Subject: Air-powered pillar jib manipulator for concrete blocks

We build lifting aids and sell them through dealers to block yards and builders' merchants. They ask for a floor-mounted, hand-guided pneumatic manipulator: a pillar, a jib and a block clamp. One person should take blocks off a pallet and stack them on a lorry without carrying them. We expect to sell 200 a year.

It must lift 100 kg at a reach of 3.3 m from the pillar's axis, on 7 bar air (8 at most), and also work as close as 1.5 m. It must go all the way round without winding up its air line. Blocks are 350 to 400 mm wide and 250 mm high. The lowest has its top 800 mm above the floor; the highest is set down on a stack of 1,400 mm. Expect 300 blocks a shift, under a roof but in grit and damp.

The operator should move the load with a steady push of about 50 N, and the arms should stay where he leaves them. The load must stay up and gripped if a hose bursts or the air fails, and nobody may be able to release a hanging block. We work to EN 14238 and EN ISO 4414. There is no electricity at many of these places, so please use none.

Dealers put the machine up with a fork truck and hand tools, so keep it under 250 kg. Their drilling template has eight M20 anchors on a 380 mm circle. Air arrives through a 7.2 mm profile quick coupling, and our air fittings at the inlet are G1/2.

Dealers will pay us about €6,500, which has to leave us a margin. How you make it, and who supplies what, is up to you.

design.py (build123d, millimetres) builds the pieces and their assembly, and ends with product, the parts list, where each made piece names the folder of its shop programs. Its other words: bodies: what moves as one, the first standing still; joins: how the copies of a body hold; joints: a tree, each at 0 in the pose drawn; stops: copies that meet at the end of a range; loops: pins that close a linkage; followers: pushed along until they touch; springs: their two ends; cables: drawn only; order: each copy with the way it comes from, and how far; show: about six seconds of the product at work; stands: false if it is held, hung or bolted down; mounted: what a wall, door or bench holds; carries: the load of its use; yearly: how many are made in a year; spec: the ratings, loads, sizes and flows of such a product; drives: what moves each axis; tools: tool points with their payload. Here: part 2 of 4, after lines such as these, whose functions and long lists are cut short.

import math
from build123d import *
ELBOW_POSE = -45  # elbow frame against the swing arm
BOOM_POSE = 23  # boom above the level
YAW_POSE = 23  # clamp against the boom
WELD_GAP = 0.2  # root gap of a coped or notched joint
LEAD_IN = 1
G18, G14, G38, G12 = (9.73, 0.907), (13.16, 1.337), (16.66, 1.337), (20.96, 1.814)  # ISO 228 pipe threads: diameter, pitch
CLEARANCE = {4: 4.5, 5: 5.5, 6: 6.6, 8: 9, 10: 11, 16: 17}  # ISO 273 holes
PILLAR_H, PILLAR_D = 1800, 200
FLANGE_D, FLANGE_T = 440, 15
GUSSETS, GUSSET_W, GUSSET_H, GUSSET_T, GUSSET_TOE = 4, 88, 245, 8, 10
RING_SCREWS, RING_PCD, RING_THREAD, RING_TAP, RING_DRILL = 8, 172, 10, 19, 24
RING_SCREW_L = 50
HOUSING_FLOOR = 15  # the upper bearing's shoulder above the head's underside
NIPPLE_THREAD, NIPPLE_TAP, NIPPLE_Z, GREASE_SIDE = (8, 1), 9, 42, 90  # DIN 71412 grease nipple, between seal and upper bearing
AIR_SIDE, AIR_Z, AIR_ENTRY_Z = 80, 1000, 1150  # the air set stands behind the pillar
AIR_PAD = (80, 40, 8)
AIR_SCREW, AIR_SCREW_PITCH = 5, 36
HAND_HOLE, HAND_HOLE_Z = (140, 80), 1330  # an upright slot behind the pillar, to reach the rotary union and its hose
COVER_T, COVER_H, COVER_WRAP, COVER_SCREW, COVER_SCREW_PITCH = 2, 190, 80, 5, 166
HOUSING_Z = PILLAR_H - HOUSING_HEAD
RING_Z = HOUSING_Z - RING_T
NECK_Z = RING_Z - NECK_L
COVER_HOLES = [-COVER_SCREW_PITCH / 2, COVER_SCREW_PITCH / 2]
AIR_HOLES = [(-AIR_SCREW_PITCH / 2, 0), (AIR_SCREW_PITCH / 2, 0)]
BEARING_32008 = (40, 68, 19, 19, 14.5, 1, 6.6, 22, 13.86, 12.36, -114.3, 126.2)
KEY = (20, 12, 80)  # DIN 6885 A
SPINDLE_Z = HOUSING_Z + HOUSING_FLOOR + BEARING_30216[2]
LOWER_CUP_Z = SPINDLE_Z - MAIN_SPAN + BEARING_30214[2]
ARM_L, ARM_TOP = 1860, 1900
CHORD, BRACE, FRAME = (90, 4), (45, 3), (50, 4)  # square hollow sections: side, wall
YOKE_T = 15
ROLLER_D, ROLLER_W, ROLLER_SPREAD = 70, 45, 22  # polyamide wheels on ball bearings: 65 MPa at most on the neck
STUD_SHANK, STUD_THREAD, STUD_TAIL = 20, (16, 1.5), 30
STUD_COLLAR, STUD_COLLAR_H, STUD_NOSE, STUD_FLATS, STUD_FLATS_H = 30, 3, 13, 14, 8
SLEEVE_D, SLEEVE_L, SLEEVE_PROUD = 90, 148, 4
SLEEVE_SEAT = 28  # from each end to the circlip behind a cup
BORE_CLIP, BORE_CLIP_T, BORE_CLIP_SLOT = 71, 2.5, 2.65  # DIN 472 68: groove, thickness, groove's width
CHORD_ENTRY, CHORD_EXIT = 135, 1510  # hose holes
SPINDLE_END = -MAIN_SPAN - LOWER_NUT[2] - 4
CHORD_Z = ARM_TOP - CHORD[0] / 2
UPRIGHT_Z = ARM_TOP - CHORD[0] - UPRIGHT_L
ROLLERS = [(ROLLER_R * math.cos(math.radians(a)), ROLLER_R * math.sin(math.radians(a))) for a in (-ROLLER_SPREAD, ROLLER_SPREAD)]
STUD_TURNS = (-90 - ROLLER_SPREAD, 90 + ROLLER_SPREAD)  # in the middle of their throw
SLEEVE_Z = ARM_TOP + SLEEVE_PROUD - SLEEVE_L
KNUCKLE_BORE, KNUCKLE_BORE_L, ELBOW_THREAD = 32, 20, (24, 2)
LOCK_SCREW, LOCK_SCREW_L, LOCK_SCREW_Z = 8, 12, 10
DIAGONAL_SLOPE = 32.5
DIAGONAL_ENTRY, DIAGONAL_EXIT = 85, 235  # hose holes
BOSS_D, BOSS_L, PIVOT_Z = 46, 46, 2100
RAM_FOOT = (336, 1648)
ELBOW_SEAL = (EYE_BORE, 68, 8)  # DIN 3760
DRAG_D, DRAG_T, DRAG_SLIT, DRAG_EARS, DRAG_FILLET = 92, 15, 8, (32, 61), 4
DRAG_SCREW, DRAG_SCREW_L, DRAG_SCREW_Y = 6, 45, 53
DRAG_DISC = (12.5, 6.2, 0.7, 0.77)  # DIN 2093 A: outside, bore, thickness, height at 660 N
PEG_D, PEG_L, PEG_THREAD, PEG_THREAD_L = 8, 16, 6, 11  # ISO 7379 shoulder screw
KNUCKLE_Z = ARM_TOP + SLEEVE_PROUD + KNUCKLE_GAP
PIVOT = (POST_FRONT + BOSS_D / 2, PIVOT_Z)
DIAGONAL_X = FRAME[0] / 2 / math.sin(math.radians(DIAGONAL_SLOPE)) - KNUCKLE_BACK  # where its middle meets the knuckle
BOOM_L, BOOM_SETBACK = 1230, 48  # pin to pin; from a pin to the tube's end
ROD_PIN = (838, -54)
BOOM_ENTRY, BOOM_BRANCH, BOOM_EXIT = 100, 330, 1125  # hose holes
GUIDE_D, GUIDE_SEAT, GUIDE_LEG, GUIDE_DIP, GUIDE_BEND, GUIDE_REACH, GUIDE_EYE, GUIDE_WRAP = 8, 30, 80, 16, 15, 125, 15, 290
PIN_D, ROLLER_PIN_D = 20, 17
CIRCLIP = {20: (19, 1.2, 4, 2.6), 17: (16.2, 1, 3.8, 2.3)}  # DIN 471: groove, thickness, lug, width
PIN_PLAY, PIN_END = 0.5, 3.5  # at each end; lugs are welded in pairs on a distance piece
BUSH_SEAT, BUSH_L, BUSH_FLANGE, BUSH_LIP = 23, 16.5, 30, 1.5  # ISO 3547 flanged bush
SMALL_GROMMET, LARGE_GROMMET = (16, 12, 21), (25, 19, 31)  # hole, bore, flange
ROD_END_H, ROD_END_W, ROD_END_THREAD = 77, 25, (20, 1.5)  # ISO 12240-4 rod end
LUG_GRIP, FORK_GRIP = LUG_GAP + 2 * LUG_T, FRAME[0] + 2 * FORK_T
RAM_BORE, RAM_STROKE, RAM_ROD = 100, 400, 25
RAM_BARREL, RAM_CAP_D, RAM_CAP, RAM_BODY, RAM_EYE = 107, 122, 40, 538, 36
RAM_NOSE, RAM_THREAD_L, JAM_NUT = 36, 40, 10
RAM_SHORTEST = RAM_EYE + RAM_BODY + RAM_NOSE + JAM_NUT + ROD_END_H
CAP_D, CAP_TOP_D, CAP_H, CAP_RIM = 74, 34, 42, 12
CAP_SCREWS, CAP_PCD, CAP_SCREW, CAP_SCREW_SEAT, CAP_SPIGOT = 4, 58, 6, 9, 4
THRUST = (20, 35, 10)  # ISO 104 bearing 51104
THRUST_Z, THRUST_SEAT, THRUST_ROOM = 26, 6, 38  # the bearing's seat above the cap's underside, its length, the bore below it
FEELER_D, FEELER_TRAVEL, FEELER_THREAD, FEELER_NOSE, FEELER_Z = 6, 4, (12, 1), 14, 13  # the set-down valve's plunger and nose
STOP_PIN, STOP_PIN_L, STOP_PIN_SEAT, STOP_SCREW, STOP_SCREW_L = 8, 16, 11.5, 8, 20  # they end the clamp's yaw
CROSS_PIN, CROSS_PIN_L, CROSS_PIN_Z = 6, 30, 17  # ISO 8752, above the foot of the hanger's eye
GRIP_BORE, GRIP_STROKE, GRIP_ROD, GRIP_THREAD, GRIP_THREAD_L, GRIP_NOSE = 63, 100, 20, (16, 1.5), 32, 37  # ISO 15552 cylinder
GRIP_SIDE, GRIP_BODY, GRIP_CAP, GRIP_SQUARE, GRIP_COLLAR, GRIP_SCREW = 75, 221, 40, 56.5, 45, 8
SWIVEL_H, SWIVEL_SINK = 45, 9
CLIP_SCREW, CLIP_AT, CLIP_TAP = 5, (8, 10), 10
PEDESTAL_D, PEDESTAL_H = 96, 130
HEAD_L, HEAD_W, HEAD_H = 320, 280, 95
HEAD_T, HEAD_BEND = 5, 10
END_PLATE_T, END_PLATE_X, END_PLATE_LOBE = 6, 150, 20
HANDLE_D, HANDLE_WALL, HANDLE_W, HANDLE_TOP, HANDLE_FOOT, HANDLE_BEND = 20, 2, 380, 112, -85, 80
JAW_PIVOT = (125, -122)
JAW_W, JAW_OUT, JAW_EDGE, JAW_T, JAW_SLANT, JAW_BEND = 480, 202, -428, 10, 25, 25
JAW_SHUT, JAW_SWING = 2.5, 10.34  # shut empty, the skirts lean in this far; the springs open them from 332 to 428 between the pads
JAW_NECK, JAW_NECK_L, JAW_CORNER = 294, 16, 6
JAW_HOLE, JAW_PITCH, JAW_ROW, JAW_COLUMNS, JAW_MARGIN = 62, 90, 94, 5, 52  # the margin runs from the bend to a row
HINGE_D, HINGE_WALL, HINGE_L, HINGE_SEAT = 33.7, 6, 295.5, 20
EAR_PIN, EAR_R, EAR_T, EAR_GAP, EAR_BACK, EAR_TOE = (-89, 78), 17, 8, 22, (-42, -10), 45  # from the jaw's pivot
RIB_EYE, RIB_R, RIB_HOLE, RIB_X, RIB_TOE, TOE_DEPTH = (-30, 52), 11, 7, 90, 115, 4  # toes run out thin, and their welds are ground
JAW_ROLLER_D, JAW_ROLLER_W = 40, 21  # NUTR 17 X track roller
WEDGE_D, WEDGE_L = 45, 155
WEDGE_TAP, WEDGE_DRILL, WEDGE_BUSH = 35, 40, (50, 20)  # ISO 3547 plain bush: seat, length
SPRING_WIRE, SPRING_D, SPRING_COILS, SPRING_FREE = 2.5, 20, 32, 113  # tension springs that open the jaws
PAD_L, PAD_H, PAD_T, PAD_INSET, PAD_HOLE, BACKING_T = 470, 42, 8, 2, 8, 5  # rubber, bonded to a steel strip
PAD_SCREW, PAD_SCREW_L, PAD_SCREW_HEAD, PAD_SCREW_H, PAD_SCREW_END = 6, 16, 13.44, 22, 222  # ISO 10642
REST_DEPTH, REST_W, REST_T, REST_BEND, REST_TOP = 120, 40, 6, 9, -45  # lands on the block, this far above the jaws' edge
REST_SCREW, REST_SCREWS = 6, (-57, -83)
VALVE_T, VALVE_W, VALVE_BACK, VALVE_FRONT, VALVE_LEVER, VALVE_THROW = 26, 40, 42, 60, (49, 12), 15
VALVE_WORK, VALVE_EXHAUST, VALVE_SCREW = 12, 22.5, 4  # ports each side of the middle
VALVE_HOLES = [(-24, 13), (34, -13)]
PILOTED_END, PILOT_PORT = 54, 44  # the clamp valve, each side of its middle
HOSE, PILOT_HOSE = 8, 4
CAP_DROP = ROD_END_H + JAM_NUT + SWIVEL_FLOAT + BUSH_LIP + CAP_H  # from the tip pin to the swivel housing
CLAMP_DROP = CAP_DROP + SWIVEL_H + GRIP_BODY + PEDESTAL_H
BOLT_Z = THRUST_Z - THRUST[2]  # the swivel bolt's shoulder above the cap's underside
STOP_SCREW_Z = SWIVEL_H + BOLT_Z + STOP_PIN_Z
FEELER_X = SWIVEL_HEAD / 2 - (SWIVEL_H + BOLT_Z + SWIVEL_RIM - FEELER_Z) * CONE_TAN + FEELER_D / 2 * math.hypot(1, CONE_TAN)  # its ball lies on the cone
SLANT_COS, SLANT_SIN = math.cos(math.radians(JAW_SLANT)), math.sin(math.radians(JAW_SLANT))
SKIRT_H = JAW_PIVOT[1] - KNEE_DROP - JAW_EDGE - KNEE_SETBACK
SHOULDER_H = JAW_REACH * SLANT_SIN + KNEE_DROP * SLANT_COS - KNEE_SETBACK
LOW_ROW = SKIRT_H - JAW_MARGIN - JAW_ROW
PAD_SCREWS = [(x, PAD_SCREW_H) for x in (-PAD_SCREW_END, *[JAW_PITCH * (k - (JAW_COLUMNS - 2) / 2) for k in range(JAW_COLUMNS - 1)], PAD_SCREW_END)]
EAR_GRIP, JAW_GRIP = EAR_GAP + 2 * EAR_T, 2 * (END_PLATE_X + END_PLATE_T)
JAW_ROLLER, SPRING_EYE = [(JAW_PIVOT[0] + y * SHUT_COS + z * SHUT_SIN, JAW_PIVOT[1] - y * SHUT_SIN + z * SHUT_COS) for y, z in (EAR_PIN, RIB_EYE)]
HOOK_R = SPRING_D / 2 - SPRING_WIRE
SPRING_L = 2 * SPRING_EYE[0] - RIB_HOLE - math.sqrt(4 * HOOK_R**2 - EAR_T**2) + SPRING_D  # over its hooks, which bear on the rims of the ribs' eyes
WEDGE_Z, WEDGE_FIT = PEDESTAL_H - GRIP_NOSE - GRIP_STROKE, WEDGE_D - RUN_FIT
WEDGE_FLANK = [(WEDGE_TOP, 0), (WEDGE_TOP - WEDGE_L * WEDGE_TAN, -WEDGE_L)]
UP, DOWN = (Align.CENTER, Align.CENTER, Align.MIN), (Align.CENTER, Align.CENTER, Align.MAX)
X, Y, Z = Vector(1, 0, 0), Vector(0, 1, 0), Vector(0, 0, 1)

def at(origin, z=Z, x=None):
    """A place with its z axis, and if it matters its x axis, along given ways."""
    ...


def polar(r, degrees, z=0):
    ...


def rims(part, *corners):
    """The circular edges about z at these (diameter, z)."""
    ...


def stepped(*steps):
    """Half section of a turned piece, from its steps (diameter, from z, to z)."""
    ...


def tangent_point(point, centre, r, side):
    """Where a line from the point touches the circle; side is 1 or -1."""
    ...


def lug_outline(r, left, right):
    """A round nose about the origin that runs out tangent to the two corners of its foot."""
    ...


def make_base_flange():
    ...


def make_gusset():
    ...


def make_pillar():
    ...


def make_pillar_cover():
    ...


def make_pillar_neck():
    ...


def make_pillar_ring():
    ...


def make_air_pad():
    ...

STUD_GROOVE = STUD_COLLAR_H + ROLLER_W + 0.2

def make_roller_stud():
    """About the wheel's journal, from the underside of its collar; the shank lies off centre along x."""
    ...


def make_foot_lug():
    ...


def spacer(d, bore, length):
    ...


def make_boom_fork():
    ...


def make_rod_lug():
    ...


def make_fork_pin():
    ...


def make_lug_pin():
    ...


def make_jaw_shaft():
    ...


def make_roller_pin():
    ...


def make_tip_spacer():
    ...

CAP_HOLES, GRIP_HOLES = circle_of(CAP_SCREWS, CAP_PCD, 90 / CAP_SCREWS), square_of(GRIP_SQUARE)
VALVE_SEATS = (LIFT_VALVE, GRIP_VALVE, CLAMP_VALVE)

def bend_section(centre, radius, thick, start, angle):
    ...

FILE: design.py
def make_end_plate():
    half, top = HEAD_W / 2 - HEAD_T - WELD_GAP, -HEAD_T
    with BuildPart() as plate:
        with BuildSketch() as side:
            with Locations((0, top)):
                Rectangle(2 * half, HEAD_H + top, align=(Align.CENTER, Align.MAX))
            chamfer(side.vertices().group_by(Axis.Y)[-1], HEAD_BEND)
            with Locations(JAW_PIVOT):
                corners = [(half - JAW_PIVOT[0], -HEAD_H - JAW_PIVOT[1]), (-3 * END_PLATE_LOBE, -HEAD_H - JAW_PIVOT[1])]
                add(lug_outline(END_PLATE_LOBE, *corners))
                Circle(PIN_D / 2, mode=Mode.SUBTRACT)
            split(bisect_by=Plane.YZ)
            mirror(about=Plane.YZ)
        extrude(amount=END_PLATE_T)
        with Locations(*[(0, z) for z in REST_SCREWS]):
            Hole(CLEARANCE[REST_SCREW] / 2)
    return plate.part


REST_Z = JAW_EDGE + REST_DEPTH


def make_depth_rest():
    """A stirrup between the end plates, from the underside of its foot: it keeps a block's corners off the jaws' ribs and shoulders."""
    high = REST_TOP - REST_Z
    with BuildPart() as rest:
        with BuildSketch(Plane.XZ):
            with Locations((0, high)):
                RectangleRounded(2 * END_PLATE_X, 2 * high, REST_BEND + REST_T)
                RectangleRounded(2 * (END_PLATE_X - REST_T), 2 * (high - REST_T), REST_BEND, mode=Mode.SUBTRACT)
        extrude(amount=REST_W / 2, both=True)
        split(bisect_by=Plane.XY.offset(high), keep=Keep.BOTTOM)
        with Locations(*[at((0, 0, z - REST_Z), X) for z in REST_SCREWS]):
            Hole(REST_SCREW / 2)
    return rest.part


def make_handle():
    half, high = HANDLE_W / 2, HANDLE_TOP - HANDLE_FOOT
    with BuildPart() as handle:
        with BuildLine(Plane.XZ) as bow:
            FilletPolyline((-half, 0), (-half, high), (half, high), (half, 0), radius=HANDLE_BEND)
        with BuildSketch():
            with Locations((-half, 0)):
                Circle(HANDLE_D / 2)
                Circle(HANDLE_D / 2 - HANDLE_WALL, mode=Mode.SUBTRACT)
        sweep(path=bow.line)
    return handle.part


def jaw_skirt():
    """The upright part of a jaw, from its lower edge to the bend."""
    with BuildSketch() as skirt:
        Rectangle(JAW_W, SKIRT_H, align=(Align.CENTER, Align.MIN))
        fillet(skirt.vertices().group_by(Axis.Y)[0], JAW_CORNER)
        with Locations((0, LOW_ROW + JAW_ROW / 2)):
            with GridLocations(JAW_PITCH, JAW_ROW, JAW_COLUMNS, 2):
                Circle(JAW_HOLE / 2, mode=Mode.SUBTRACT)
    return skirt.sketch


def jaw_shoulder():
    """The slanted part of a jaw, from the bend to the hinge tube."""
    half = [(JAW_W / 2, 0), (JAW_NECK / 2, SHOULDER_H - JAW_NECK_L), (JAW_NECK / 2, SHOULDER_H)]
    with BuildSketch() as shoulder:
        Polygon(*half, *[(-x, y) for x, y in reversed(half)], align=None)
        with Locations((0, JAW_MARGIN)):
            with GridLocations(JAW_PITCH, 0, JAW_COLUMNS - 1, 1):
                Circle(JAW_HOLE / 2, mode=Mode.SUBTRACT)
    return shoulder.sketch


def make_jaw():
    outer = JAW_BEND + JAW_T
    slant = Plane((0, SKIRT_H + outer * SLANT_SIN, outer * (1 - SLANT_COS)), x_dir=X, z_dir=(0, -SLANT_SIN, SLANT_COS))
    with BuildPart() as jaw:
        extrude(jaw_skirt(), JAW_T, dir=Z)
        extrude(Plane.YZ * bend_section((SKIRT_H, outer), JAW_BEND, JAW_T, -90, JAW_SLANT), JAW_W / 2, both=True)
        extrude(slant * jaw_shoulder(), JAW_T, dir=slant.z_dir)
        with Locations(*[at((x, y, 0), -Z) for x, y in PAD_SCREWS]):
            CounterSinkHole(CLEARANCE[PAD_SCREW] / 2, PAD_SCREW_HEAD / 2, JAW_T, 90)
    return jaw.part


def make_hinge_tube():
    with BuildPart() as tube:
        Cylinder(HINGE_D / 2, HINGE_L)
        Hole(HINGE_D / 2 - HINGE_WALL)
        with Locations((0, 0, HINGE_L / 2), (0, 0, -HINGE_L / 2)):
            Cylinder(BUSH_SEAT / 2, 2 * HINGE_SEAT, mode=Mode.SUBTRACT)
        chamfer(rims(tube, (BUSH_SEAT, HINGE_L / 2), (BUSH_SEAT, -HINGE_L / 2)), LEAD_IN / 2)
    return tube.part


def jaw_lever(eye, nose, hole, toe):
    """About the jaw's pivot: an eye above the hinge tube, and a toe that runs down under the shoulder."""
    r = HINGE_D / 2

    def slanted(out, down):
        return (out * SLANT_COS + down * SLANT_SIN, out * SLANT_SIN - down * SLANT_COS)

    lip = slanted(r - EAR_T / 2, -r - WELD_GAP)
    with BuildPart() as lever:
        with BuildSketch():
            edge = [slanted(r, toe), slanted(r, r), lip, tangent_point(lip, eye, nose, 1), tangent_point(EAR_BACK, eye, nose, -1), EAR_BACK, slanted(r - TOE_DEPTH, toe)]
            Polygon(*edge, align=None)
            with Locations(eye):
                Circle(nose)
                Circle(hole / 2, mode=Mode.SUBTRACT)
            with Locations(slanted(r, 0)):
                SlotCenterToCenter(2 * r, 2 * (r + WELD_GAP), rotation=JAW_SLANT, mode=Mode.SUBTRACT)
        extrude(amount=EAR_T)
    return lever.part


def make_jaw_ear():
    """A pair of them carries the roller."""
    return jaw_lever(EAR_PIN, EAR_R, ROLLER_PIN_D, EAR_TOE)


def make_jaw_rib():
    """Stiffens the shoulder between its holes; a spring hooks into its eye."""
    return jaw_lever(RIB_EYE, RIB_R, RIB_HOLE, RIB_TOE)


def pad_strip(thick, hole):
    """Scalloped to the jaw's lower row of holes."""
    with BuildPart() as strip:
        with BuildSketch():
            with Locations((0, PAD_INSET)):
                Rectangle(PAD_L, PAD_H, align=(Align.CENTER, Align.MIN))
            with Locations((0, LOW_ROW)):
                with GridLocations(JAW_PITCH, 0, JAW_COLUMNS, 1):
                    Circle(JAW_HOLE / 2, mode=Mode.SUBTRACT)
            with Locations(*PAD_SCREWS):
                Circle(hole / 2, mode=Mode.SUBTRACT)
        extrude(amount=thick)
    return strip.part


def make_pad_backing():
    """Tapped for the screws that come through the jaw."""
    return pad_strip(BACKING_T, PAD_SCREW)


def make_jaw_pad():
    """Its holes clear the screws' tips."""
    return pad_strip(PAD_T, PAD_HOLE)


def make_wedge():
    """From its top, which is screwed against the rod's shoulder; the two rollers keep it from turning."""
    drill = GRIP_THREAD[0] - GRIP_THREAD[1]
    with BuildPart() as wedge:
        Cylinder(WEDGE_FIT / 2, WEDGE_L, align=DOWN)
        chamfer(rims(wedge, (WEDGE_FIT, 0), (WEDGE_FIT, -WEDGE_L)), LEAD_IN)
        CounterBoreHole(drill / 2, GRIP_THREAD[0] / 2, WEDGE_TAP, WEDGE_DRILL)
        with Locations((0, 0, -WEDGE_DRILL)):
            Cone(0, drill / 2, drill / 2 * math.tan(math.radians(20)), align=DOWN, mode=Mode.SUBTRACT)
        with BuildSketch(Plane.YZ):
            Polygon(*WEDGE_FLANK, (WEDGE_D, -WEDGE_L), (WEDGE_D, 0), align=None)
            mirror(about=Plane.YZ)
        extrude(amount=WEDGE_D, both=True, mode=Mode.SUBTRACT)
    return wedge.part


def make_jaw_spring():
    mean = (SPRING_D - SPRING_WIRE) / 2
    with BuildPart() as spring:
        revolve(stepped((SPRING_D, SPRING_D / 2 + mean / 2, SPRING_L - SPRING_D / 2 - mean / 2)), Axis.Z)
        Hole(HOOK_R)
        with Locations(*[at((0, 0, z), Y) for z in (SPRING_D / 2, SPRING_L - SPRING_D / 2)]):
            Torus(mean, SPRING_WIRE / 2)
    return spring.part


# ================================================================ standard parts and units
def cap_screw(d, length):
    """ISO 4762."""
    head, socket = {4: (7, 3), 5: (8.5, 4), 6: (10, 5), 8: (13, 6), 10: (16, 8)}[d]
    with BuildPart() as screw:
        revolve(stepped((head, 0, d), (d, -length, 0)), Axis.Z)
        chamfer(rims(screw, (head, d), (d, -length)), d / 10)
        with BuildSketch(Plane.XY.offset(d)):
            RegularPolygon(socket / 2, 6, major_radius=False)
        extrude(amount=-0.55 * d, mode=Mode.SUBTRACT)
    return screw.part


def make_pad_screw():
    """ISO 10642."""
    with BuildPart() as screw:
        Cone(PAD_SCREW / 2, PAD_SCREW_HEAD / 2, (PAD_SCREW_HEAD - PAD_SCREW) / 2, align=DOWN)
        Cylinder(PAD_SCREW / 2, PAD_SCREW_L, align=DOWN)
        with BuildSketch():
            RegularPolygon(2, 6, major_radius=False)
        extrude(amount=-2.5, mode=Mode.SUBTRACT)
    return screw.part


LOCK_TIP = (3.8, 1.9, 1.7)  # brass: across, out of the screw, in it


def make_lock_screw():
    """From the end of its brass tip."""
    d, out, sunk = LOCK_TIP
    with BuildPart() as screw:
        revolve(stepped((LOCK_SCREW, out, LOCK_SCREW_L)), Axis.Z)
        chamfer(screw.edges().filter_by(GeomType.CIRCLE), 0.75)
        Cylinder(d / 2, out + sunk, align=UP, mode=Mode.SUBTRACT)
        with BuildSketch(Plane.XY.offset(LOCK_SCREW_L)):
            RegularPolygon(2, 6, major_radius=False)
        extrude(amount=-5, mode=Mode.SUBTRACT)
    return screw.part


def make_lock_tip():
    d, out, sunk = LOCK_TIP
    with BuildPart() as tip:
        Cylinder(d / 2, out + sunk, align=UP)
        chamfer(rims(tip, (d, 0)), 0.3)
    return tip.part


def make_drag_peg():
    """Its shoulder seats on z = 0."""
    head, high = 13, 5.5
    with BuildPart() as screw:
        revolve(stepped((head, PEG_L, PEG_L + high), (PEG_D, 0, PEG_L), (4.6, -2.6, 0), (PEG_THREAD, -PEG_THREAD_L, -2.6)), Axis.Z)
        chamfer(rims(screw, (head, PEG_L + high), (PEG_THREAD, -PEG_THREAD_L)), 0.6)
        with BuildSketch(Plane.XY.offset(PEG_L + high)):
            RegularPolygon(2, 6, major_radius=False)
        extrude(amount=-3.3, mode=Mode.SUBTRACT)
    return screw.part


def make_disc_spring():
    """As it is pressed; its outer edge stands on z = 0."""
    outside, bore, thick, high = DRAG_DISC
    with BuildPart() as disc:
        with BuildSketch(Plane.XZ):
            Polygon((outside / 2, 0), (outside / 2, thick), (bore / 2, high), (bore / 2, high - thick), align=None)
        revolve(axis=Axis.Z)
    return disc.part


def make_stop_pin():
    """ISO 2338."""
    with BuildPart() as pin:
        Cylinder(STOP_PIN / 2, STOP_PIN_L, align=UP)
        chamfer(pin.edges().filter_by(GeomType.CIRCLE), STOP_PIN / 10)
    return pin.part


CROSS_PIN_WALL, CROSS_PIN_TAPER, CROSS_PIN_SLOT = 1.2, 1.3, 0.72


def make_cross_pin():
    """As it is pressed in; it runs down from z = 0."""
    with BuildPart() as pin:
        with Locations((0, 0, -CROSS_PIN_L / 2)):
            Cylinder(CROSS_PIN / 2, CROSS_PIN_L)
            chamfer(pin.edges().filter_by(GeomType.CIRCLE), CROSS_PIN_TAPER, 0.5 * CROSS_PIN_WALL)
            Cylinder(CROSS_PIN / 2 - CROSS_PIN_WALL, CROSS_PIN_L, mode=Mode.SUBTRACT)
        with Locations((0, -CROSS_PIN / 2, -CROSS_PIN_L / 2)):
            Box(CROSS_PIN_SLOT, CROSS_PIN, CROSS_PIN_L, mode=Mode.SUBTRACT)
    return pin.part


def hex_nut(d, flats, high, insert=0):
    with BuildPart() as nut:
        with BuildSketch():
            RegularPolygon(flats / 2, 6, major_radius=False)
        extrude(amount=high)
        Cylinder(0.47 * flats, high + insert, align=UP)
        Hole(d / 2)
    return nut.part


def washer(bore, d, thick):
    with BuildPart() as ring:
        Cylinder(d / 2, thick, align=UP)
        Hole(bore / 2)
    return ring.part


def slotted_nut(thread, d, high):
    with BuildPart() as nut:
        Cylinder(d / 2, high, align=UP)
        chamfer(rims(nut, (d, high)), 5)
        Hole(thread / 2)
        with PolarLocations(d / 2, 4):
            Box(6, 8, high, align=UP, mode=Mode.SUBTRACT)
    return nut.part


def make_key():
    with BuildPart() as key:
        with BuildSketch():
            SlotOverall(KEY[2], KEY[0])
        extrude(amount=KEY[1])
    return key.part


def bearing_cup(size):
    """Its back lies on z = 0."""
    bore, outside, width, cone, cup, corner, roller, count, angle, lean, apex, distance = size
    slope = math.tan(math.radians(angle))
    with BuildPart() as ring:
        Cylinder(outside / 2, cup, align=UP)
        fillet(rims(ring, (outside, 0)), corner)
        Cone(0.04 - apex * slope, 0.04 + (cup - apex) * slope, cup, align=UP, mode=Mode.SUBTRACT)
    return ring.part


def bearing_cone(size):
    """Inner ring, rollers and cage; its back lies at the bearing's width."""
    bore, outside, width, cone, cup, corner, roller, count, angle, lean, apex, distance = size
    taper = math.radians(angle - lean)
    slope, long = math.tan(math.radians(lean) - taper), 0.68 * cone
    low, high = width - 0.87 * cone, width - 0.19 * cone
    r_low, r_high = (low - apex) * slope + 0.05, (high - apex) * slope + 0.05
    cage, flare = (bore + outside) / 4 + 0.2 * roller, 0.41 * cone * math.tan(math.radians(lean))
    with BuildPart() as ring:
        with Locations((0, 0, (low + high) / 2)):
            Cone(cage - flare, cage + flare, 0.82 * cone)
            Cone(cage - flare - 0.12 * roller, cage + flare - 0.12 * roller, 0.82 * cone, mode=Mode.SUBTRACT)
        with Locations(*[Rot(0, 0, 360 * k / count) * Pos(0, 0, apex) * Rot(0, lean, 0) * Pos(0, 0, distance) for k in range(count)]):
            Cone((distance - long / 2) * math.tan(taper), (distance + long / 2) * math.tan(taper), long)
        with BuildSketch(Plane.XZ):
            ribs = [(r_low + 0.12 * roller, width - cone), (r_low + 0.12 * roller, low), (r_low, low), (r_high, high), (r_high + 0.35 * roller, high), (r_high + 0.35 * roller, width)]
            Polygon((bore / 2, width - cone), *ribs, (bore / 2, width), align=None)
        revolve(axis=Axis.Z)
        fillet(rims(ring, (bore, width)), corner)
    return ring.part


def shaft_seal(d, outside, width):
    """Its air side lies on z = 0."""
    r, room = d / 2, (outside - d) / 2
    case = [(0.93, 0), (1, 0.1), (1, 0.9), (0.93, 1), (0.76, 1), (0.72, 0.95), (0.72, 0.28)]
    lip = [(0.3, 0.28), (0.25, 0.42), (0.36, 0.6), (0.36, 0.88), (0.23, 0.95), (0, 0.72), (0.2, 0.28), (0.22, 0)]
    with BuildPart() as seal:
        with BuildSketch(Plane.XZ):
            Polygon(*[(r + a * room, b * width) for a, b in case], *[(r + a * width, b * width) for a, b in lip], align=None)
        revolve(axis=Axis.Z)
    return seal.part


def make_bush():
    """The flange seats on z = 0."""
    with BuildPart() as bush:
        revolve(stepped((BUSH_FLANGE, 0, BUSH_LIP), (BUSH_SEAT, BUSH_LIP - BUSH_L, 0)), Axis.Z)
        Hole(PIN_D / 2)
        chamfer(rims(bush, (BUSH_SEAT, BUSH_LIP - BUSH_L), (PIN_D, BUSH_LIP)), 0.4)
    return bush.part


def make_wedge_bush():
    return spacer(WEDGE_BUSH[0], WEDGE_D, WEDGE_BUSH[1])


def circlip(d):
    groove, thick, lug, wide = CIRCLIP[d]
    r = groove / 2
    with BuildPart() as ring:
        with BuildSketch():
            with Locations((0, 0.2 * wide)):
                Circle(r + 0.8 * wide)
            Rectangle(3 * lug, r + lug, align=(Align.CENTER, Align.MAX))
            Circle(r + lug, mode=Mode.INTERSECT)
            Circle(r, mode=Mode.SUBTRACT)
            Rectangle(0.9 * lug, d, align=(Align.CENTER, Align.MAX), mode=Mode.SUBTRACT)
            with PolarLocations(r + lug / 2, 2, 250, 40, endpoint=True):
                Circle(lug / 4.4, mode=Mode.SUBTRACT)
        extrude(amount=thick)
    return ring.part


def make_bore_clip():
    r, lug, wide = BORE_CLIP / 2, 7.8, 6.1
    with BuildPart() as ring:
        with BuildSketch():
            Circle(r)
            with Locations((0, -0.2 * wide)):
                Circle(r - 0.8 * wide, mode=Mode.SUBTRACT)
            with PolarLocations(r - lug / 2 - 0.5, 2, 250, 40, endpoint=True):
                Circle(lug / 2 - 0.5)
                Circle(1.5, mode=Mode.SUBTRACT)
            Rectangle(2 * lug, BORE_CLIP, align=(Align.CENTER, Align.MAX), mode=Mode.SUBTRACT)
        extrude(amount=-BORE_CLIP_T)
    return ring.part


THRUST_BALL, THRUST_BALLS, THRUST_PITCH = 5.556, 13, (THRUST[0] + THRUST[1]) / 4


def thrust_washer(bore, outside, bedded=-0.02):
    with BuildPart() as ring:
        Cylinder(outside / 2, (THRUST[2] - 0.55 * THRUST_BALL) / 2, align=UP)
        Hole(bore / 2)
        fillet(rims(ring, (bore, 0), (outside, 0)), 0.3)
        with Locations((0, 0, THRUST[2] / 2 + 0.02 * THRUST_BALL + bedded)):
            Torus(THRUST_PITCH, 0.52 * THRUST_BALL, mode=Mode.SUBTRACT)
    return ring.part


def make_thrust_shaft_washer():
    return Location((0, 0, THRUST[2]), (180, 0, 0)) * thrust_washer(THRUST[0], THRUST[1] - 0.2)


def make_thrust_housing_washer():
    """With the balls and their cage."""
    with BuildPart() as ring:
        with Locations((0, 0, THRUST[2] / 2)):
            Cylinder(THRUST_PITCH + 0.58 * THRUST_BALL, 0.35 * THRUST_BALL)
            Hole(THRUST_PITCH - 0.58 * THRUST_BALL)
            with PolarLocations(THRUST_PITCH, THRUST_BALLS):
                Sphere(THRUST_BALL / 2)
        add(thrust_washer(THRUST[0] + 1, THRUST[1], 0.2))
    return ring.part


ROD_END_BALL = 34.93


def make_rod_end():
    """About the ball's centre, its bore along y and its shank down."""
    with BuildPart() as eye:
        Cylinder(23, 18, rotation=(90, 0, 0))
        fillet(eye.edges().filter_by(GeomType.CIRCLE), 2.7)
        with Locations((0, 0, -ROD_END_H)):
            Cylinder(27.5 / 2, 57, align=UP)
        with BuildSketch(Plane.XY.offset(-ROD_END_H)):
            RegularPolygon(15, 6, major_radius=False)
        extrude(amount=10)
        with Locations((0, 0, -ROD_END_H)):
            Cylinder(ROD_END_THREAD[0] / 2, 33, align=UP, mode=Mode.SUBTRACT)
        Sphere(ROD_END_BALL / 2 + 0.03, mode=Mode.SUBTRACT)
    return eye.part


def make_hanger_eye():
    """A rod end, drilled through together with the swivel bolt once its jam nut is tight."""
    with BuildPart() as eye:
        add(make_rod_end())
        with Locations(at((0, 0, CROSS_PIN_Z - ROD_END_H), X)):
            Hole(CROSS_PIN / 2)
    return eye.part


def make_rod_end_ball():
    with BuildPart() as ball:
        Sphere(ROD_END_BALL / 2)
        Box(ROD_END_BALL, ROD_END_W, ROD_END_BALL, mode=Mode.INTERSECT)
        Cylinder(PIN_D / 2, ROD_END_W, rotation=(90, 0, 0), mode=Mode.SUBTRACT)
    return ball.part


def make_roller_core():
    """The inner rings of a wheel's two bearings, with their spacer and shields."""
    with BuildPart() as core:
        revolve(stepped((27, 0, ROLLER_W), (36, 1.5, 11.5), (36, ROLLER_W - 11.5, ROLLER_W - 1.5)), Axis.Z)
        Hole(PIN_D / 2)
    return core.part


def make_roller():
    with BuildPart() as wheel:
        revolve(stepped((ROLLER_D, 0.5, ROLLER_W - 0.5)), Axis.Z)
        fillet(wheel.edges().filter_by(GeomType.CIRCLE), 1.5)
        revolve(stepped((36.06, 0, 11.55), (29, 0, ROLLER_W), (36.06, ROLLER_W - 11.55, ROLLER_W)), Axis.Z, mode=Mode.SUBTRACT)
    return wheel.part


def make_jaw_roller_core():
    """Inner ring and side washers, about their middle."""
    half = JAW_ROLLER_W / 2
    with BuildPart() as core:
        revolve(stepped((27, -half, 2 - half), (22, -half, half), (27, half - 2, half)), Axis.Z)
        Hole(ROLLER_PIN_D / 2)
    return core.part


def make_jaw_roller():
    half = JAW_ROLLER_W / 2
    with BuildPart() as ring:
        Cylinder(JAW_ROLLER_D / 2, JAW_ROLLER_W - 1)
        chamfer(ring.edges().filter_by(GeomType.CIRCLE), 1)
        revolve(stepped((27.2, -half, 2.05 - half), (22.06, -half, half), (27.2, half - 2.05, half)), Axis.Z, mode=Mode.SUBTRACT)
    return ring.part


def make_nipple():
    with BuildPart() as nipple:
        with BuildSketch(Plane.XZ):
            Polygon((0, -5.5), (3.4, -5.5), (4, -4.9), (4, 0), (3, 3), (2.45, 4.4), (2.45, 5.8), (3.25, 6.8), (3.25, 7.9), (1.6, 10.5), (0, 10.5), align=None)
        revolve(axis=Axis.Z)
        with BuildSketch():
            RegularPolygon(4.5, 6, major_radius=False, rotation=30)
        extrude(amount=3)
        revolve(stepped((2.5, -5.5, 3), (2, 10, 10.5)), Axis.Z, mode=Mode.SUBTRACT)
    return nipple.part


def grommet(size, panel):
    hole, bore, flange = size
    with BuildPart() as ring:
        with BuildSketch(Plane.XZ):  # pushed in from outside; its barb catches behind the wall
            barb = [(hole / 2, -panel), (hole / 2 + 0.7, -panel), (hole / 2 - 0.6, -panel - 2.5), (bore / 2, -panel - 2.5)]
            Polygon((bore / 2, 2), (flange / 2, 2), (flange / 2, 0), (hole / 2, 0), *barb, align=None)
        revolve(axis=Axis.Z)
        fillet(rims(ring, (flange, 2), (bore, 2)), 0.8)
    return ring.part


def tube_plug(side, wall, square):
    with BuildPart() as plug:
        for inset, z, high in ((0, 0, 4), (wall + 1.2, -14, 14), *[(wall - 0.04, -3.5 * k, 0.9) for k in (1, 2, 3)]):
            with BuildSketch(Plane.XY.offset(z)):
                if square:
                    RectangleRounded(side - 2 * inset, side - 2 * inset, 2 * wall - inset)
                else:
                    Circle(side / 2 - inset)
            extrude(amount=high)
        fillet(plug.faces().sort_by(Axis.Z)[-1].edges(), 1.5)
        Cylinder(side / 2 - wall - 2.6, 14, align=DOWN, mode=Mode.SUBTRACT)
    return plug.part


RAM_PORTS = (RAM_EYE + RAM_CAP / 2, RAM_EYE + RAM_BODY - RAM_CAP / 2)
RAM_PORT_FACE = RAM_CAP_D / 2 - 3
RAM_SEAT = 9  # the barrel's end in each cap
RAM_BARREL_ENDS = (RAM_EYE + RAM_CAP - RAM_SEAT, RAM_EYE + RAM_BODY - RAM_CAP + RAM_SEAT)


def make_ram_barrel():
    with BuildPart() as barrel:
        revolve(stepped((RAM_BARREL, *RAM_BARREL_ENDS)), Axis.Z)
        revolve(stepped((RAM_BORE, *RAM_BARREL_ENDS)), Axis.Z, mode=Mode.SUBTRACT)
    return barrel.part


def ram_cap(port_z, inward):
    """An end cap with its port on a flat at +y, and the drilling from there to the bore."""
    with BuildPart() as cap:
        with Locations((0, 0, port_z)):
            Cylinder(RAM_CAP_D / 2, RAM_CAP)
        fillet(cap.edges().filter_by(GeomType.CIRCLE), 4)
        with Locations(at((0, RAM_PORT_FACE, port_z), Y)):
            Box(RAM_CAP_D, RAM_CAP_D, RAM_CAP, align=UP, mode=Mode.SUBTRACT)
            CounterBoreHole(5, G12[0] / 2, 12, 28)
        with Locations(at((0, RAM_PORT_FACE - 23, port_z), Z * inward)):
            Cylinder(4, RAM_CAP, align=UP, mode=Mode.SUBTRACT)
        add(make_ram_barrel(), mode=Mode.SUBTRACT)
    return cap.part


def make_ram_rear_cap():
    with BuildPart() as cap:
        add(ram_cap(RAM_PORTS[0], 1))
        eye = lug_outline(19, (26, RAM_EYE), (-26, RAM_EYE))
        extrude(Plane.XZ * eye, ROD_END_W / 2, both=True)
        Cylinder(PIN_D / 2, RAM_CAP_D, rotation=(90, 0, 0), mode=Mode.SUBTRACT)
    return cap.part


def make_ram_front_cap():
    with BuildPart() as cap:
        add(ram_cap(RAM_PORTS[1], -1))
        with Locations((0, 0, RAM_EYE + RAM_BODY)):
            Cylinder(22, 8, align=UP)
            Hole(RAM_ROD / 2 + 0.05)
    return cap.part


def piston_rod(bore, piston, rod, length, thread, thread_l, flats):
    """From the piston's back to the rod's shoulder, and on to the end of its thread."""
    with BuildPart() as part:
        revolve(stepped((bore - 0.2, 0, piston), (rod, 0, length), (thread, length, length + thread_l)), Axis.Z)
        chamfer(rims(part, (thread, length + thread_l)), 1)
        with Locations((0, 0, length - 4)):
            with GridLocations(2 * flats, 0, 2, 1):
                Box(flats, rod, 8, align=DOWN, mode=Mode.SUBTRACT)
    return part.part


def make_ram_rod():
    return piston_rod(RAM_BORE, RAM_BODY - 2 * RAM_CAP - RAM_STROKE, RAM_ROD, RAM_BODY - RAM_CAP + RAM_NOSE, ROD_END_THREAD[0], RAM_THREAD_L, 22)


GRIP_PORTS = (GRIP_CAP / 2, GRIP_BODY - GRIP_CAP / 2)
GRIP_TAP = 16


def make_grip_cylinder():
    """Its front face lies on z = 0, the rod points down and the ports face +x."""
    with BuildPart() as body:
        with Locations(*[(0, 0, z) for z in GRIP_PORTS]):
            Box(GRIP_SIDE, GRIP_SIDE, GRIP_CAP)
        fillet(body.edges().filter_by(Axis.Z), GRIP_SIDE / 10)
        with BuildSketch(Plane.XY.offset(GRIP_CAP)):
            RectangleRounded(GRIP_SIDE - 3, GRIP_SIDE - 3, 9)
            with PolarLocations(GRIP_SIDE / 2 - 1.5, 4):
                Rectangle(5, 5.2, mode=Mode.SUBTRACT)  # sensor slots
        extrude(amount=GRIP_BODY - 2 * GRIP_CAP)
        revolve(stepped((GRIP_COLLAR - 0.1, -27, GRIP_BODY + 4)), Axis.Z)
        revolve(stepped((GRIP_BORE, GRIP_CAP, GRIP_BODY - GRIP_CAP), (GRIP_ROD + 0.1, -27, GRIP_CAP)), Axis.Z, mode=Mode.SUBTRACT)
        with Locations(*[(x, y, z) for x, y in GRIP_HOLES for z in (0, GRIP_BODY)]):
            Cylinder(GRIP_SCREW / 2, 2 * GRIP_TAP, mode=Mode.SUBTRACT)
        with Locations(*[at((GRIP_SIDE / 2, 0, z), X) for z in GRIP_PORTS]):
            CounterBoreHole(4, G38[0] / 2, 10, 20)
        with Locations((GRIP_SIDE / 2 - 16, 0, GRIP_BODY / 2)):
            Cylinder(3, GRIP_BODY - GRIP_CAP, mode=Mode.SUBTRACT)
    return body.part


GRIP_PISTON = GRIP_BODY - 2 * GRIP_CAP - GRIP_STROKE
GRIP_SHOULDER = GRIP_BODY - GRIP_CAP + GRIP_NOSE


def make_grip_rod():
    return piston_rod(GRIP_BORE, GRIP_PISTON, GRIP_ROD, GRIP_SHOULDER, GRIP_THREAD[0], GRIP_THREAD_L, 17)


PORT_FITTING = {G18: (13, 4.5, 5.5), G14: (16, 5.5, 7), G38: (20, 6, 8), G12: (24, 7, 9)}  # flats, hexagon's height, thread's length
ELBOW_OUT, LOW_SOCKET, HIGH_SOCKET, ELBOW_REACH, FITTING_H = 16, 12, 20, 23.5, 21
STEM_D, STEM_H = 7, 5  # a throttle's needle, or a check valve's manual release


def fitting_stud(port):
    """The hexagon seats on z = 0."""
    flats, high, thread = PORT_FITTING[port]
    with BuildPart() as stud:
        with BuildSketch():
            RegularPolygon(flats / 2, 6, major_radius=False)
        extrude(amount=high)
        Cylinder(port[0] / 2, thread, align=DOWN)
        chamfer(rims(stud, (port[0], -thread)), 0.8)
    return stud.part


def tube_socket(tube, length):
    """A push-in socket along z, with its release collar at the end."""
    with BuildPart() as socket:
        revolve(stepped((tube + 6.5, 0, length - 2.5), (tube + 2, 0, length), (tube + 4, length - 1.4, length)), Axis.Z)
    return socket.part


def push_fitting(port, sockets, tall=0, d=15, stem=False):
    """A stud with a head of that height, and push-in sockets (tube, height, way) that leave it."""
    with BuildPart() as fitting:
        add(fitting_stud(port))
        if tall:
            Cylinder(d / 2, tall, align=UP)
            fillet(rims(fitting, (d, tall)), 2)
        if stem:
            Cylinder(STEM_D / 2, tall + STEM_H, align=UP)
        for tube, z, way in sockets:
            with Locations(at((0, 0, z), way)):
                add(tube_socket(tube, ELBOW_REACH if tall else FITTING_H))
        for tube, z, way in sockets:
            with Locations(at((0, 0, z), way)):
                Cylinder(tube / 2 + 0.1, 30, align=UP, mode=Mode.SUBTRACT)
        with Locations((0, 0, max(z for _, z, _ in sockets) + 2)):
            Cylinder(3.3, 60, align=DOWN, mode=Mode.SUBTRACT)
    return fitting.part


def silencer(port, stem=False):
    flats, high, _ = PORT_FITTING[port]
    with BuildPart() as part:
        add(fitting_stud(port))
        Cylinder(flats / 2 - 1.5, high + 2.5, align=UP)  # sintered bronze disc
        if stem:
            Cylinder(STEM_D / 2, high + 2.5 + STEM_H, align=UP)
        with Locations((0, 0, high)):
            Cylinder(port[0] / 2 - 2.5, 30, align=DOWN, mode=Mode.SUBTRACT)
    return part.part


UNION_L = 62


def make_union_stem():
    with BuildPart() as stem:
        add(fitting_stud(G12))
        revolve(stepped((12, 0, 30), (16, 22, 30)), Axis.Z)
        Hole(3.5)
    return stem.part


def make_union_body():
    with BuildPart() as body:
        revolve(stepped((26, 7.5, 40)), Axis.Z)
        with Locations((0, 0, UNION_L - ELBOW_REACH)):
            add(tube_socket(HOSE, ELBOW_REACH))
        revolve(stepped((12.06, 0, 30), (16.06, 21.97, 30.03), (HOSE + 0.2, 30, UNION_L)), Axis.Z, mode=Mode.SUBTRACT)
    return body.part


VALVE_PORTS = {"P": at((0, -VALVE_W / 2, VALVE_T / 2), -Y, Z)}
VALVE_PORTS |= {name: at((x, -VALVE_W / 2, VALVE_T / 2), -Y, Z) for name, x in (("R", -VALVE_EXHAUST), ("S", VALVE_EXHAUST))}
VALVE_PORTS |= {name: at((x, VALVE_W / 2, VALVE_T / 2), Y, Z) for name, x in (("A", -VALVE_WORK), ("B", VALVE_WORK))}
LEVER_STEM, LEVER_DRUM, LEVER_L = 6, 12, 66
LEVER_AT = Pos(VALVE_LEVER[0], 0, VALVE_LEVER[1])
PILOT_PORTS = [Pos(x, 0, VALVE_T) for x in (-PILOT_PORT, PILOT_PORT)]


def valve_block(back, front):
    """It lies on z = 0, with the spool along x."""
    with BuildPart() as body:
        with Locations(((front - back) / 2, 0)):
            Box(back + front, VALVE_W, VALVE_T, align=UP)
        fillet(body.edges().filter_by(Axis.X), 2)
        with Locations(*VALVE_PORTS.values()):
            CounterBoreHole(4, G14[0] / 2, 9, VALVE_W / 2)
        with Locations(at((0, 0, VALVE_T / 2), X)):
            Cylinder(5, 60, mode=Mode.SUBTRACT)
        with Locations(*VALVE_HOLES):
            Hole(CLEARANCE[VALVE_SCREW] / 2)
    return body.part


def make_clamp_valve():
    with BuildPart() as body:
        add(valve_block(PILOTED_END, PILOTED_END))
        with Locations(*PILOT_PORTS):
            CounterBoreHole(2, G18[0] / 2, 7, VALVE_T / 2)
    return body.part


def make_valve_body():
    """The lever stands at its +x end."""
    throw = math.radians(VALVE_THROW)
    root = LEVER_STEM / 2 / math.cos(throw)
    with BuildPart() as body:
        add(valve_block(VALVE_BACK, VALVE_FRONT))
        with BuildSketch(Plane.XZ):
            with Locations(VALVE_LEVER):
                Circle(LEVER_DRUM / 2 + 0.05)
                Polygon((root, 0), (root + 20 * math.tan(throw), 20), (-root - 20 * math.tan(throw), 20), (-root, 0), align=None)
        extrude(amount=5.05, both=True, mode=Mode.SUBTRACT)
    return body.part


def make_valve_lever():
    with BuildPart() as lever:
        Cylinder(LEVER_DRUM / 2, 10, rotation=(90, 0, 0))
        Cylinder(LEVER_STEM / 2, LEVER_L, align=UP)
        with Locations((0, 0, LEVER_L)):
            Sphere(11)
    return lever.part


FEELER_PORTS, FEELER_BODY = (11, 22), 29  # in and out
FEELER_BALL, FEELER_COLLAR = FEELER_X - GRIP_SIDE / 2, (8, -6, -3)

def make_set_down_valve():
    """Its hexagon seats on z = 0 and its nose points down."""
    collar, low, high = FEELER_COLLAR
    with BuildPart() as body:
        revolve(stepped((FEELER_THREAD[0], -FEELER_NOSE, 0), (16, 0, FEELER_BODY)), Axis.Z)
        chamfer(rims(body, (FEELER_THREAD[0], -FEELER_NOSE), (16, FEELER_BODY)), 0.6)
        with BuildSketch():
            RegularPolygon(8.5, 6, major_radius=False)
        extrude(amount=5)
        with Locations(*[at((0, 0, z), X) for z in FEELER_PORTS]):
            add(tube_socket(PILOT_HOSE, ELBOW_REACH))
            Cylinder(PILOT_HOSE / 2 + 0.1, ELBOW_REACH, align=UP, mode=Mode.SUBTRACT)
        guide = stepped((FEELER_D + 0.06, -FEELER_NOSE, low), (collar + 0.06, low, high + FEELER_TRAVEL), (3, 0, FEELER_BODY))
        revolve(guide, Axis.Z, mode=Mode.SUBTRACT)
    return body.part


def make_set_down_plunger():
    with BuildPart() as plunger:
        revolve(stepped((FEELER_D, FEELER_BALL, FEELER_COLLAR[1]), FEELER_COLLAR), Axis.Z)
        with Locations((0, 0, FEELER_BALL)):
            Sphere(FEELER_D / 2)
    return plunger.part


REGULATOR, REGULATOR_DEEP, REGULATOR_SCREW_Y = 52, 54, 19  # block's side and depth; its screws above the ports
BOWL_THREAD, BOWL_SCREWED, GAUGE_Y = (42, 1.5), 9, -6
BOWL_SEAT, GAUGE_SEAT = at((0, -REGULATOR / 2, REGULATOR_DEEP / 2), -Y), Pos(0, GAUGE_Y, REGULATOR_DEEP)


def make_regulator():
    """Its back lies on z = 0, the ports run along x, the knob is at +y."""
    with BuildPart() as body:
        Box(REGULATOR, REGULATOR, REGULATOR_DEEP, align=UP)
        fillet(body.edges().filter_by(Axis.Y), 3)
        with Locations(at((0, REGULATOR / 2, REGULATOR_DEEP / 2), Y)):
            Cone(22, 17, 25, align=UP)
            Cylinder(16, 58, align=UP)
        with Locations(*[at((side * REGULATOR / 2, 0, REGULATOR_DEEP / 2), X * side) for side in (1, -1)]):
            CounterBoreHole(6, G12[0] / 2, 13, REGULATOR / 2)
        with Locations(*[(x, REGULATOR_SCREW_Y) for x, _ in AIR_HOLES]):
            Hole(CLEARANCE[AIR_SCREW] / 2)
        with Locations(GAUGE_SEAT):
            CounterBoreHole(2, G18[0] / 2, 11, REGULATOR_DEEP / 2)
        with Locations(BOWL_SEAT):
            CounterBoreHole(4, BOWL_THREAD[0] / 2, BOWL_SCREWED, REGULATOR / 2)
    return body.part


def make_filter_bowl():
    with BuildPart() as bowl:
        Cylinder(23, 85, align=UP)
        fillet(rims(bowl, (46, 85)), 14)
        Cylinder(6, 100, align=UP)  # drain cock
        Cylinder(BOWL_THREAD[0] / 2, BOWL_SCREWED, align=DOWN)
        revolve(stepped((36, -BOWL_SCREWED, 68)), Axis.Z, mode=Mode.SUBTRACT)
    return bowl.part


def make_gauge():
    with BuildPart() as gauge:
        revolve(stepped((G18[0], -8, 0), (37, 8, 28), (39, 28, 34)), Axis.Z)
        Box(14, 14, 8, align=UP)
        with Locations((0, 0, 34)):
            Hole(17, 4)
        with BuildSketch(Plane.XY.offset(30)):  # scale and pointer
            with PolarLocations(14, 11, -45, 270, endpoint=True):
                Rectangle(3, 0.6)
            Polygon((-1, -4), (1, -4), (0.2, 12), (-0.2, 12), align=None, rotation=-27)
        extrude(amount=0.5)
    return gauge.part


def make_shut_off_body():
    with BuildPart() as body:
        revolve(stepped((G12[0], -24, 0), (24, -13.5, 23)), Axis.Z)
        for z, high in ((-13.5, 5), (11, 13)):
            with BuildSketch(Plane.XY.offset(z)):
                RegularPolygon(12.5, 6, major_radius=False, rotation=30)
            extrude(amount=high)
        with Locations(at((0, 0, 0), X)):
            Cylinder(5, 18.6, align=UP)
            Cylinder(2.6, 30, align=UP, mode=Mode.SUBTRACT)
        with Locations((0, 0, 24)):
            CounterBoreHole(5, G12[0] / 2, 11)
        Sphere(7.15, mode=Mode.SUBTRACT)
    return body.part


def make_shut_off_handle():
    with BuildPart() as handle:
        Sphere(7)
        with Locations(at((0, 0, 0), X)):
            Cylinder(2.5, 20, align=UP)
        Cylinder(5, 20, mode=Mode.SUBTRACT)
        with BuildSketch(Plane((18.9, 0, 0), x_dir=Z, z_dir=X)):
            Circle(5)
            SlotOverall(26, 5.5)
        extrude(amount=11)
    return handle.part


def make_air_inlet():
    """Quick-coupling plug, European profile 7.2."""
    with BuildPart() as plug:
        add(fitting_stud(G12))
        revolve(stepped((12, 0, 14), (9.5, 14, 18), (12, 18, 21), (10, 21, 27)), Axis.Z)
        Hole(3.6)
    return plug.part


CLIP_D, CLIP_R, CLIP_REACH = 16, 10.3, 17


def make_hose_clip():
    """Its legs lie on z = 0 about the screw; the hoses run along y."""
    with BuildPart() as clip:
        with BuildSketch(Plane.XZ):
            with Locations((-CLIP_REACH, 0)):
                Rectangle(CLIP_REACH + 6, 1.6, align=(Align.MIN, Align.MIN))
            with Locations((-CLIP_REACH, CLIP_R)):
                Circle(CLIP_R)
                Circle(CLIP_D / 2, mode=Mode.SUBTRACT)
        extrude(amount=6, both=True)
        Hole(2.65)
    return clip.part


# ================================================================ places
def along_boom(x, z=0):
    lift = math.radians(BOOM_POSE)
    return (PIVOT[0] + x * math.cos(lift) - z * math.sin(lift), PIVOT[1] + x * math.sin(lift) + z * math.cos(lift))


TIP, ROD_EYE = along_boom(BOOM_L), along_boom(*ROD_PIN)
RAM_LENGTH = math.dist(RAM_FOOT, ROD_EYE)
RAM_OUT = RAM_LENGTH - RAM_SHORTEST
RAM_SLOPE = math.degrees(math.atan2(ROD_EYE[1] - RAM_FOOT[1], ROD_EYE[0] - RAM_FOOT[0]))

WORLD = Location()
AIR = Rot(0, 0, AIR_SIDE) * at((PILLAR_D / 2, 0, AIR_Z), X, Y)  # x across, y up, z out from the pillar
AIR_SET = AIR * Pos(0, -REGULATOR_SCREW_Y, AIR_PAD[2])
SHUT_OFF = AIR_SET * at((-REGULATOR / 2 - 13.5, 0, REGULATOR_DEEP / 2), -X, Z)
AIR_OUTLET = AIR_SET * at((REGULATOR / 2, 0, REGULATOR_DEEP / 2), X)
SPINDLE = Pos(0, 0, SPINDLE_Z)
UNION = SPINDLE * at((0, 0, SPINDLE_END), -Z)
STUDS = [Pos(x, y, UPRIGHT_Z + YOKE_T) * Rot(0, 0, turn) for (x, y), turn in zip(ROLLERS, STUD_TURNS)]
WHEELS = [stud * Pos(0, 0, STUD_COLLAR_H) for stud in STUDS]
DRAG = Pos(ARM_L, 0, SLEEVE_Z - PEG_L)
ELBOW = Pos(ARM_L, 0, 0) * Rot(0, 0, ELBOW_POSE)
DIAGONAL = ELBOW * Pos(DIAGONAL_X, 0, KNUCKLE_Z + FRAME[0]) * Rot(0, -DIAGONAL_SLOPE, 0)
BOOM = ELBOW * Pos(PIVOT[0], 0, PIVOT[1]) * Rot(0, -BOOM_POSE, 0)
GUIDE = BOOM * Pos(BOOM_L - BOOM_SETBACK - GUIDE_SEAT, -GUIDE_EYE, (FRAME[0] + GUIDE_D) / 2)
RAM = ELBOW * Pos(RAM_FOOT[0], 0, RAM_FOOT[1]) * Rot(0, 90 - RAM_SLOPE, 0)
RAM_PORT = [RAM * at((0, RAM_PORT_FACE, z), Y, Z) for z in RAM_PORTS]
HANGER = ELBOW * Pos(TIP[0], 0, TIP[1])
CLAMP = HANGER * Rot(0, 0, YAW_POSE) * Pos(0, 0, -CLAMP_DROP)
SWIVEL = CLAMP * Pos(0, 0, PEDESTAL_H + GRIP_BODY)
CAP = SWIVEL * Pos(0, 0, SWIVEL_H)
BOLT = HANGER * Pos(0, 0, BOLT_Z - CAP_DROP)
STOP_SCREW_SEAT = SWIVEL * at((0, GRIP_SIDE / 2, STOP_SCREW_Z), Y)
FEELER = SWIVEL * at((GRIP_SIDE / 2, 0, FEELER_Z), X, -Z) * Rot(0, 0, 50)
CLIP = SWIVEL * at((CLIP_AT[0], -GRIP_SIDE / 2, CLIP_AT[1]), -Y, X)
GRIP_PORT = [CLAMP * at((GRIP_SIDE / 2, 0, PEDESTAL_H + z), X, -Z) * Rot(0, 0, turn) for z, turn in zip(GRIP_PORTS, (0, -40))]
SIDES = [CLAMP, CLAMP * Rot(0, 0, 180)]
JAWS = [side * Pos(0, *JAW_PIVOT) * Rot(-JAW_SHUT, 0, 0) for side in SIDES]
JAW_PLATES = [jaw * at((0, JAW_OUT - JAW_PIVOT[0], JAW_EDGE - JAW_PIVOT[1]), -Y, X) for jaw in JAWS]
WEDGE = CLAMP * Pos(0, 0, WEDGE_Z)
PAD_SCREW_SEATS = [plate * at((x, y, 0), -Z) for plate in JAW_PLATES for x, y in PAD_SCREWS]
REST_SCREW_SEATS = [side * at((END_PLATE_X + END_PLATE_T, 0, z), X) for side in SIDES for z in REST_SCREWS]
SPRINGS = [CLAMP * at((x, -SPRING_L / 2, SPRING_EYE[1]), Y, X) for x in (RIB_X, -RIB_X)]
COVER = Rot(0, 0, AIR_SIDE) * Pos(0, 0, HAND_HOLE_Z)
COVER_SCREWS = [COVER * at((PILLAR_D / 2 + COVER_T, 0, z), X) for z in COVER_HOLES]
VALVES = [CLAMP * seat for seat in VALVE_SEATS]
SOCKET_TURNS = [(0, 0, 0, 0, 0), (90, 0, 0, 0, 90), (90, 0, 0, -90, -45)]  # of the elbows on each valve's P, R, S, A and B
LIFT_PORT, GRIP_VALVE_PORT, CLAMP_VALVE_PORT = [
    {name: valve * port * Rot(0, 0, turn) for (name, port), turn in zip(VALVE_PORTS.items(), turns)} for valve, turns in zip(VALVES, SOCKET_TURNS)
]
SIGNAL_PORTS = [VALVES[2] * port * Rot(0, 0, turn) for port, turn in zip(PILOT_PORTS, (180, 155))]

# Pins with a circlip at each end: places with z along the pin.
BOOM_PINS = [BOOM * at((x, 0, 0), Y, X) for x in (0, BOOM_L)]
RAM_PINS = [RAM * at((0, 0, z), Y, X) for z in (0, RAM_LENGTH)]
JAW_PINS = [jaw * at((0, 0, 0), X, Y) for jaw in JAWS]
EAR_PINS = [jaw * at((0, *EAR_PIN), X, Y) for jaw in JAWS]


def both_ends(place, length):
    """Two places that look outward, at the ends of a length along z."""
    return [place * at((0, 0, end * length / 2), Z * end, X) for end in (1, -1)]


def clip_places(pins, grip):
    return [end for pin in pins for end in both_ends(pin, grip + 2 * PIN_PLAY + 0.1)]


CLIPS = clip_places(BOOM_PINS, FORK_GRIP) + clip_places(RAM_PINS, LUG_GRIP) + clip_places(JAW_PINS, JAW_GRIP)
EAR_CLIPS = clip_places(EAR_PINS, EAR_GRIP)
STUD_CLIPS = [stud * Pos(0, 0, STUD_GROOVE + 0.05) for stud in STUDS]
DRAG_SEATS = both_ends(DRAG * at((0, DRAG_SCREW_Y, DRAG_T / 2), X), DRAG_EARS[0])
DRAG_DISCS = both_ends(DRAG_SEATS[0] * Pos(0, 0, 1.6 + DRAG_DISC[3]), 0)[::-1]
BUSHES = both_ends(BOOM_PINS[0], BOSS_L) + [end for pin in JAW_PINS for end in both_ends(pin, HINGE_L)]
BUSHES += [CAP * Pos(0, 0, CAP_H)]
ELBOW_BEARINGS = both_ends(Pos(ARM_L, 0, SLEEVE_Z + SLEEVE_L / 2), SLEEVE_L - 2 * SLEEVE_SEAT)
ELBOW_SEALS = both_ends(Pos(ARM_L, 0, SLEEVE_Z + SLEEVE_L / 2), SLEEVE_L)
NIPPLES = [at(polar(PILLAR_D / 2, GREASE_SIDE, HOUSING_Z + NIPPLE_Z), polar(1, GREASE_SIDE)), at((ARM_L, SLEEVE_D / 2, SLEEVE_Z + SLEEVE_L / 2), Y)]
PILLAR_GROMMET = AIR * Pos(0, AIR_ENTRY_Z - AIR_Z, 0)
GROMMETS = [Pos(CHORD_ENTRY, 0, ARM_TOP), at((CHORD_EXIT, CHORD[0] / 2, CHORD_Z), Y, X)]
GROMMETS += [DIAGONAL * at((DIAGONAL_ENTRY, FRAME[0] / 2, 0), Y, X), DIAGONAL * Pos(DIAGONAL_EXIT, 0, FRAME[0] / 2), BOOM * Pos(BOOM_ENTRY, 0, FRAME[0] / 2)]
LARGE_GROMMETS = [BOOM * at((BOOM_BRANCH, 0, -FRAME[0] / 2), -Z, X), BOOM * Pos(BOOM_EXIT, 0, FRAME[0] / 2)]
BOOM_PLUGS = both_ends(BOOM * at((BOOM_L / 2, 0, 0), X, Y), BOOM_L - 2 * BOOM_SETBACK)
HANDLE = CLAMP * Pos(0, (HEAD_W + HANDLE_D) / 2, HANDLE_FOOT)
SILENCERS = [ports[name] for ports in (LIFT_PORT, GRIP_VALVE_PORT, CLAMP_VALVE_PORT) for name in "RS"]
PILOT_ELBOWS = [LIFT_PORT["B"], *[GRIP_VALVE_PORT[name] for name in "PAB"]]


def plate_pair(place, gap, thick):
    """Two upright plates in the place's x-z plane, one each side of a gap."""
    return [place * at((0, y, 0), -Y, X) for y in (gap / 2 + thick, -gap / 2)]


if __name__ == "__main__":
    gusset, fork, foot_lug, rod_lug = make_gusset(), make_boom_fork(), make_foot_lug(), make_rod_lug()
    fork_pin, lug_pin, jaw_shaft, roller_pin, tip_spacer = make_fork_pin(), make_lug_pin(), make_jaw_shaft(), make_roller_pin(), make_tip_spacer()
    end_plate, jaw, hinge_tube, ear, rib, pad = make_end_plate(), make_jaw(), make_hinge_tube(), make_jaw_ear(), make_jaw_rib(), make_jaw_pad()
    jaw_roller_core, jaw_roller, spring, cover_screw = make_jaw_roller_core(), make_jaw_roller(), make_jaw_spring(), cap_screw(COVER_SCREW, 8)
    elbow_clip, elbow_cup, elbow_cone, elbow_seal = make_bore_clip(), bearing_cup(BEARING_32008), bearing_cone(BEARING_32008), shaft_seal(*ELBOW_SEAL)
    roller_stud, roller_core, roller = make_roller_stud(), make_roller_core(), make_roller()
    roller_washer, roller_nut, drag_washer, disc_spring = washer(17, 30, 3), hex_nut(STUD_THREAD[0], 24, 8), washer(6.4, 12, 1.6), make_disc_spring()
    bush, clip, ear_clip = make_bush(), circlip(PIN_D), circlip(ROLLER_PIN_D)
    rod_end_ball, jam_nut, nipple = make_rod_end_ball(), hex_nut(ROD_END_THREAD[0], 30, JAM_NUT), make_nipple()
    ring_screw, air_screw, cap_bolt = cap_screw(RING_THREAD, RING_SCREW_L), cap_screw(AIR_SCREW, 60), cap_screw(CAP_SCREW, 20)
    swivel_screw, pedestal_screw, valve_screw, pad_screw = cap_screw(GRIP_SCREW, 50), cap_screw(GRIP_SCREW, 150), cap_screw(VALVE_SCREW, 30), make_pad_screw()
    pedestal_washer, small_grommet, large_grommet = washer(8.4, 16, 1.6), grommet(SMALL_GROMMET, FRAME[1]), grommet(LARGE_GROMMET, FRAME[1])
    boom_plug, handle_plug, valve_silencer = tube_plug(*FRAME, True), tube_plug(HANDLE_D, HANDLE_WALL, False), silencer(G14)
    valve_body, valve_lever, backing, rest_screw = make_valve_body(), make_valve_lever(), make_pad_backing(), cap_screw(REST_SCREW, 12)
    side_socket, pilot_socket = (HOSE, ELBOW_OUT, X), (PILOT_HOSE, 2 * ELBOW_OUT, X)
    lock_screw = ELBOW * at((-KNUCKLE_BORE / 2, 0, KNUCKLE_Z + LOCK_SCREW_Z), -X)
    straight_fitting, pilot_elbow = push_fitting(G12, [(HOSE, 0, Z)]), push_fitting(G14, [(PILOT_HOSE, ELBOW_OUT, X)], 22, 11)
    signal_elbow = push_fitting(G18, [(PILOT_HOSE, LOW_SOCKET, X)], 18, 11)
    upper_bearing, lower_bearing, thrust_bearing = Pos(0, 0, HOUSING_Z + HOUSING_FLOOR), at((0, 0, LOWER_CUP_Z), -Z), CAP * at((0, 0, THRUST_Z), -Z)

    assembly = Compound(children=[
        make_base_flange(),  # Base flange-1
        Pos(0, 0, FLANGE_T) * Rot(0, 0, AIR_SIDE) * make_pillar(),  # Pillar-1
        *[Rot(0, 0, 360 * (k + 0.5) / GUSSETS) * at((PILLAR_D / 2, GUSSET_T / 2, FLANGE_T), -Y, X) * gusset for k in range(GUSSETS)],  # Gusset
        Pos(0, 0, NECK_Z) * make_pillar_neck(),  # Pillar neck-1
        COVER * make_pillar_cover(),  # Pillar cover-1
        *[place * cover_screw for place in COVER_SCREWS],  # Cover screw
        Pos(0, 0, RING_Z) * make_pillar_ring(),  # Pillar ring-1
        AIR * make_air_pad(),  # Air pad-1
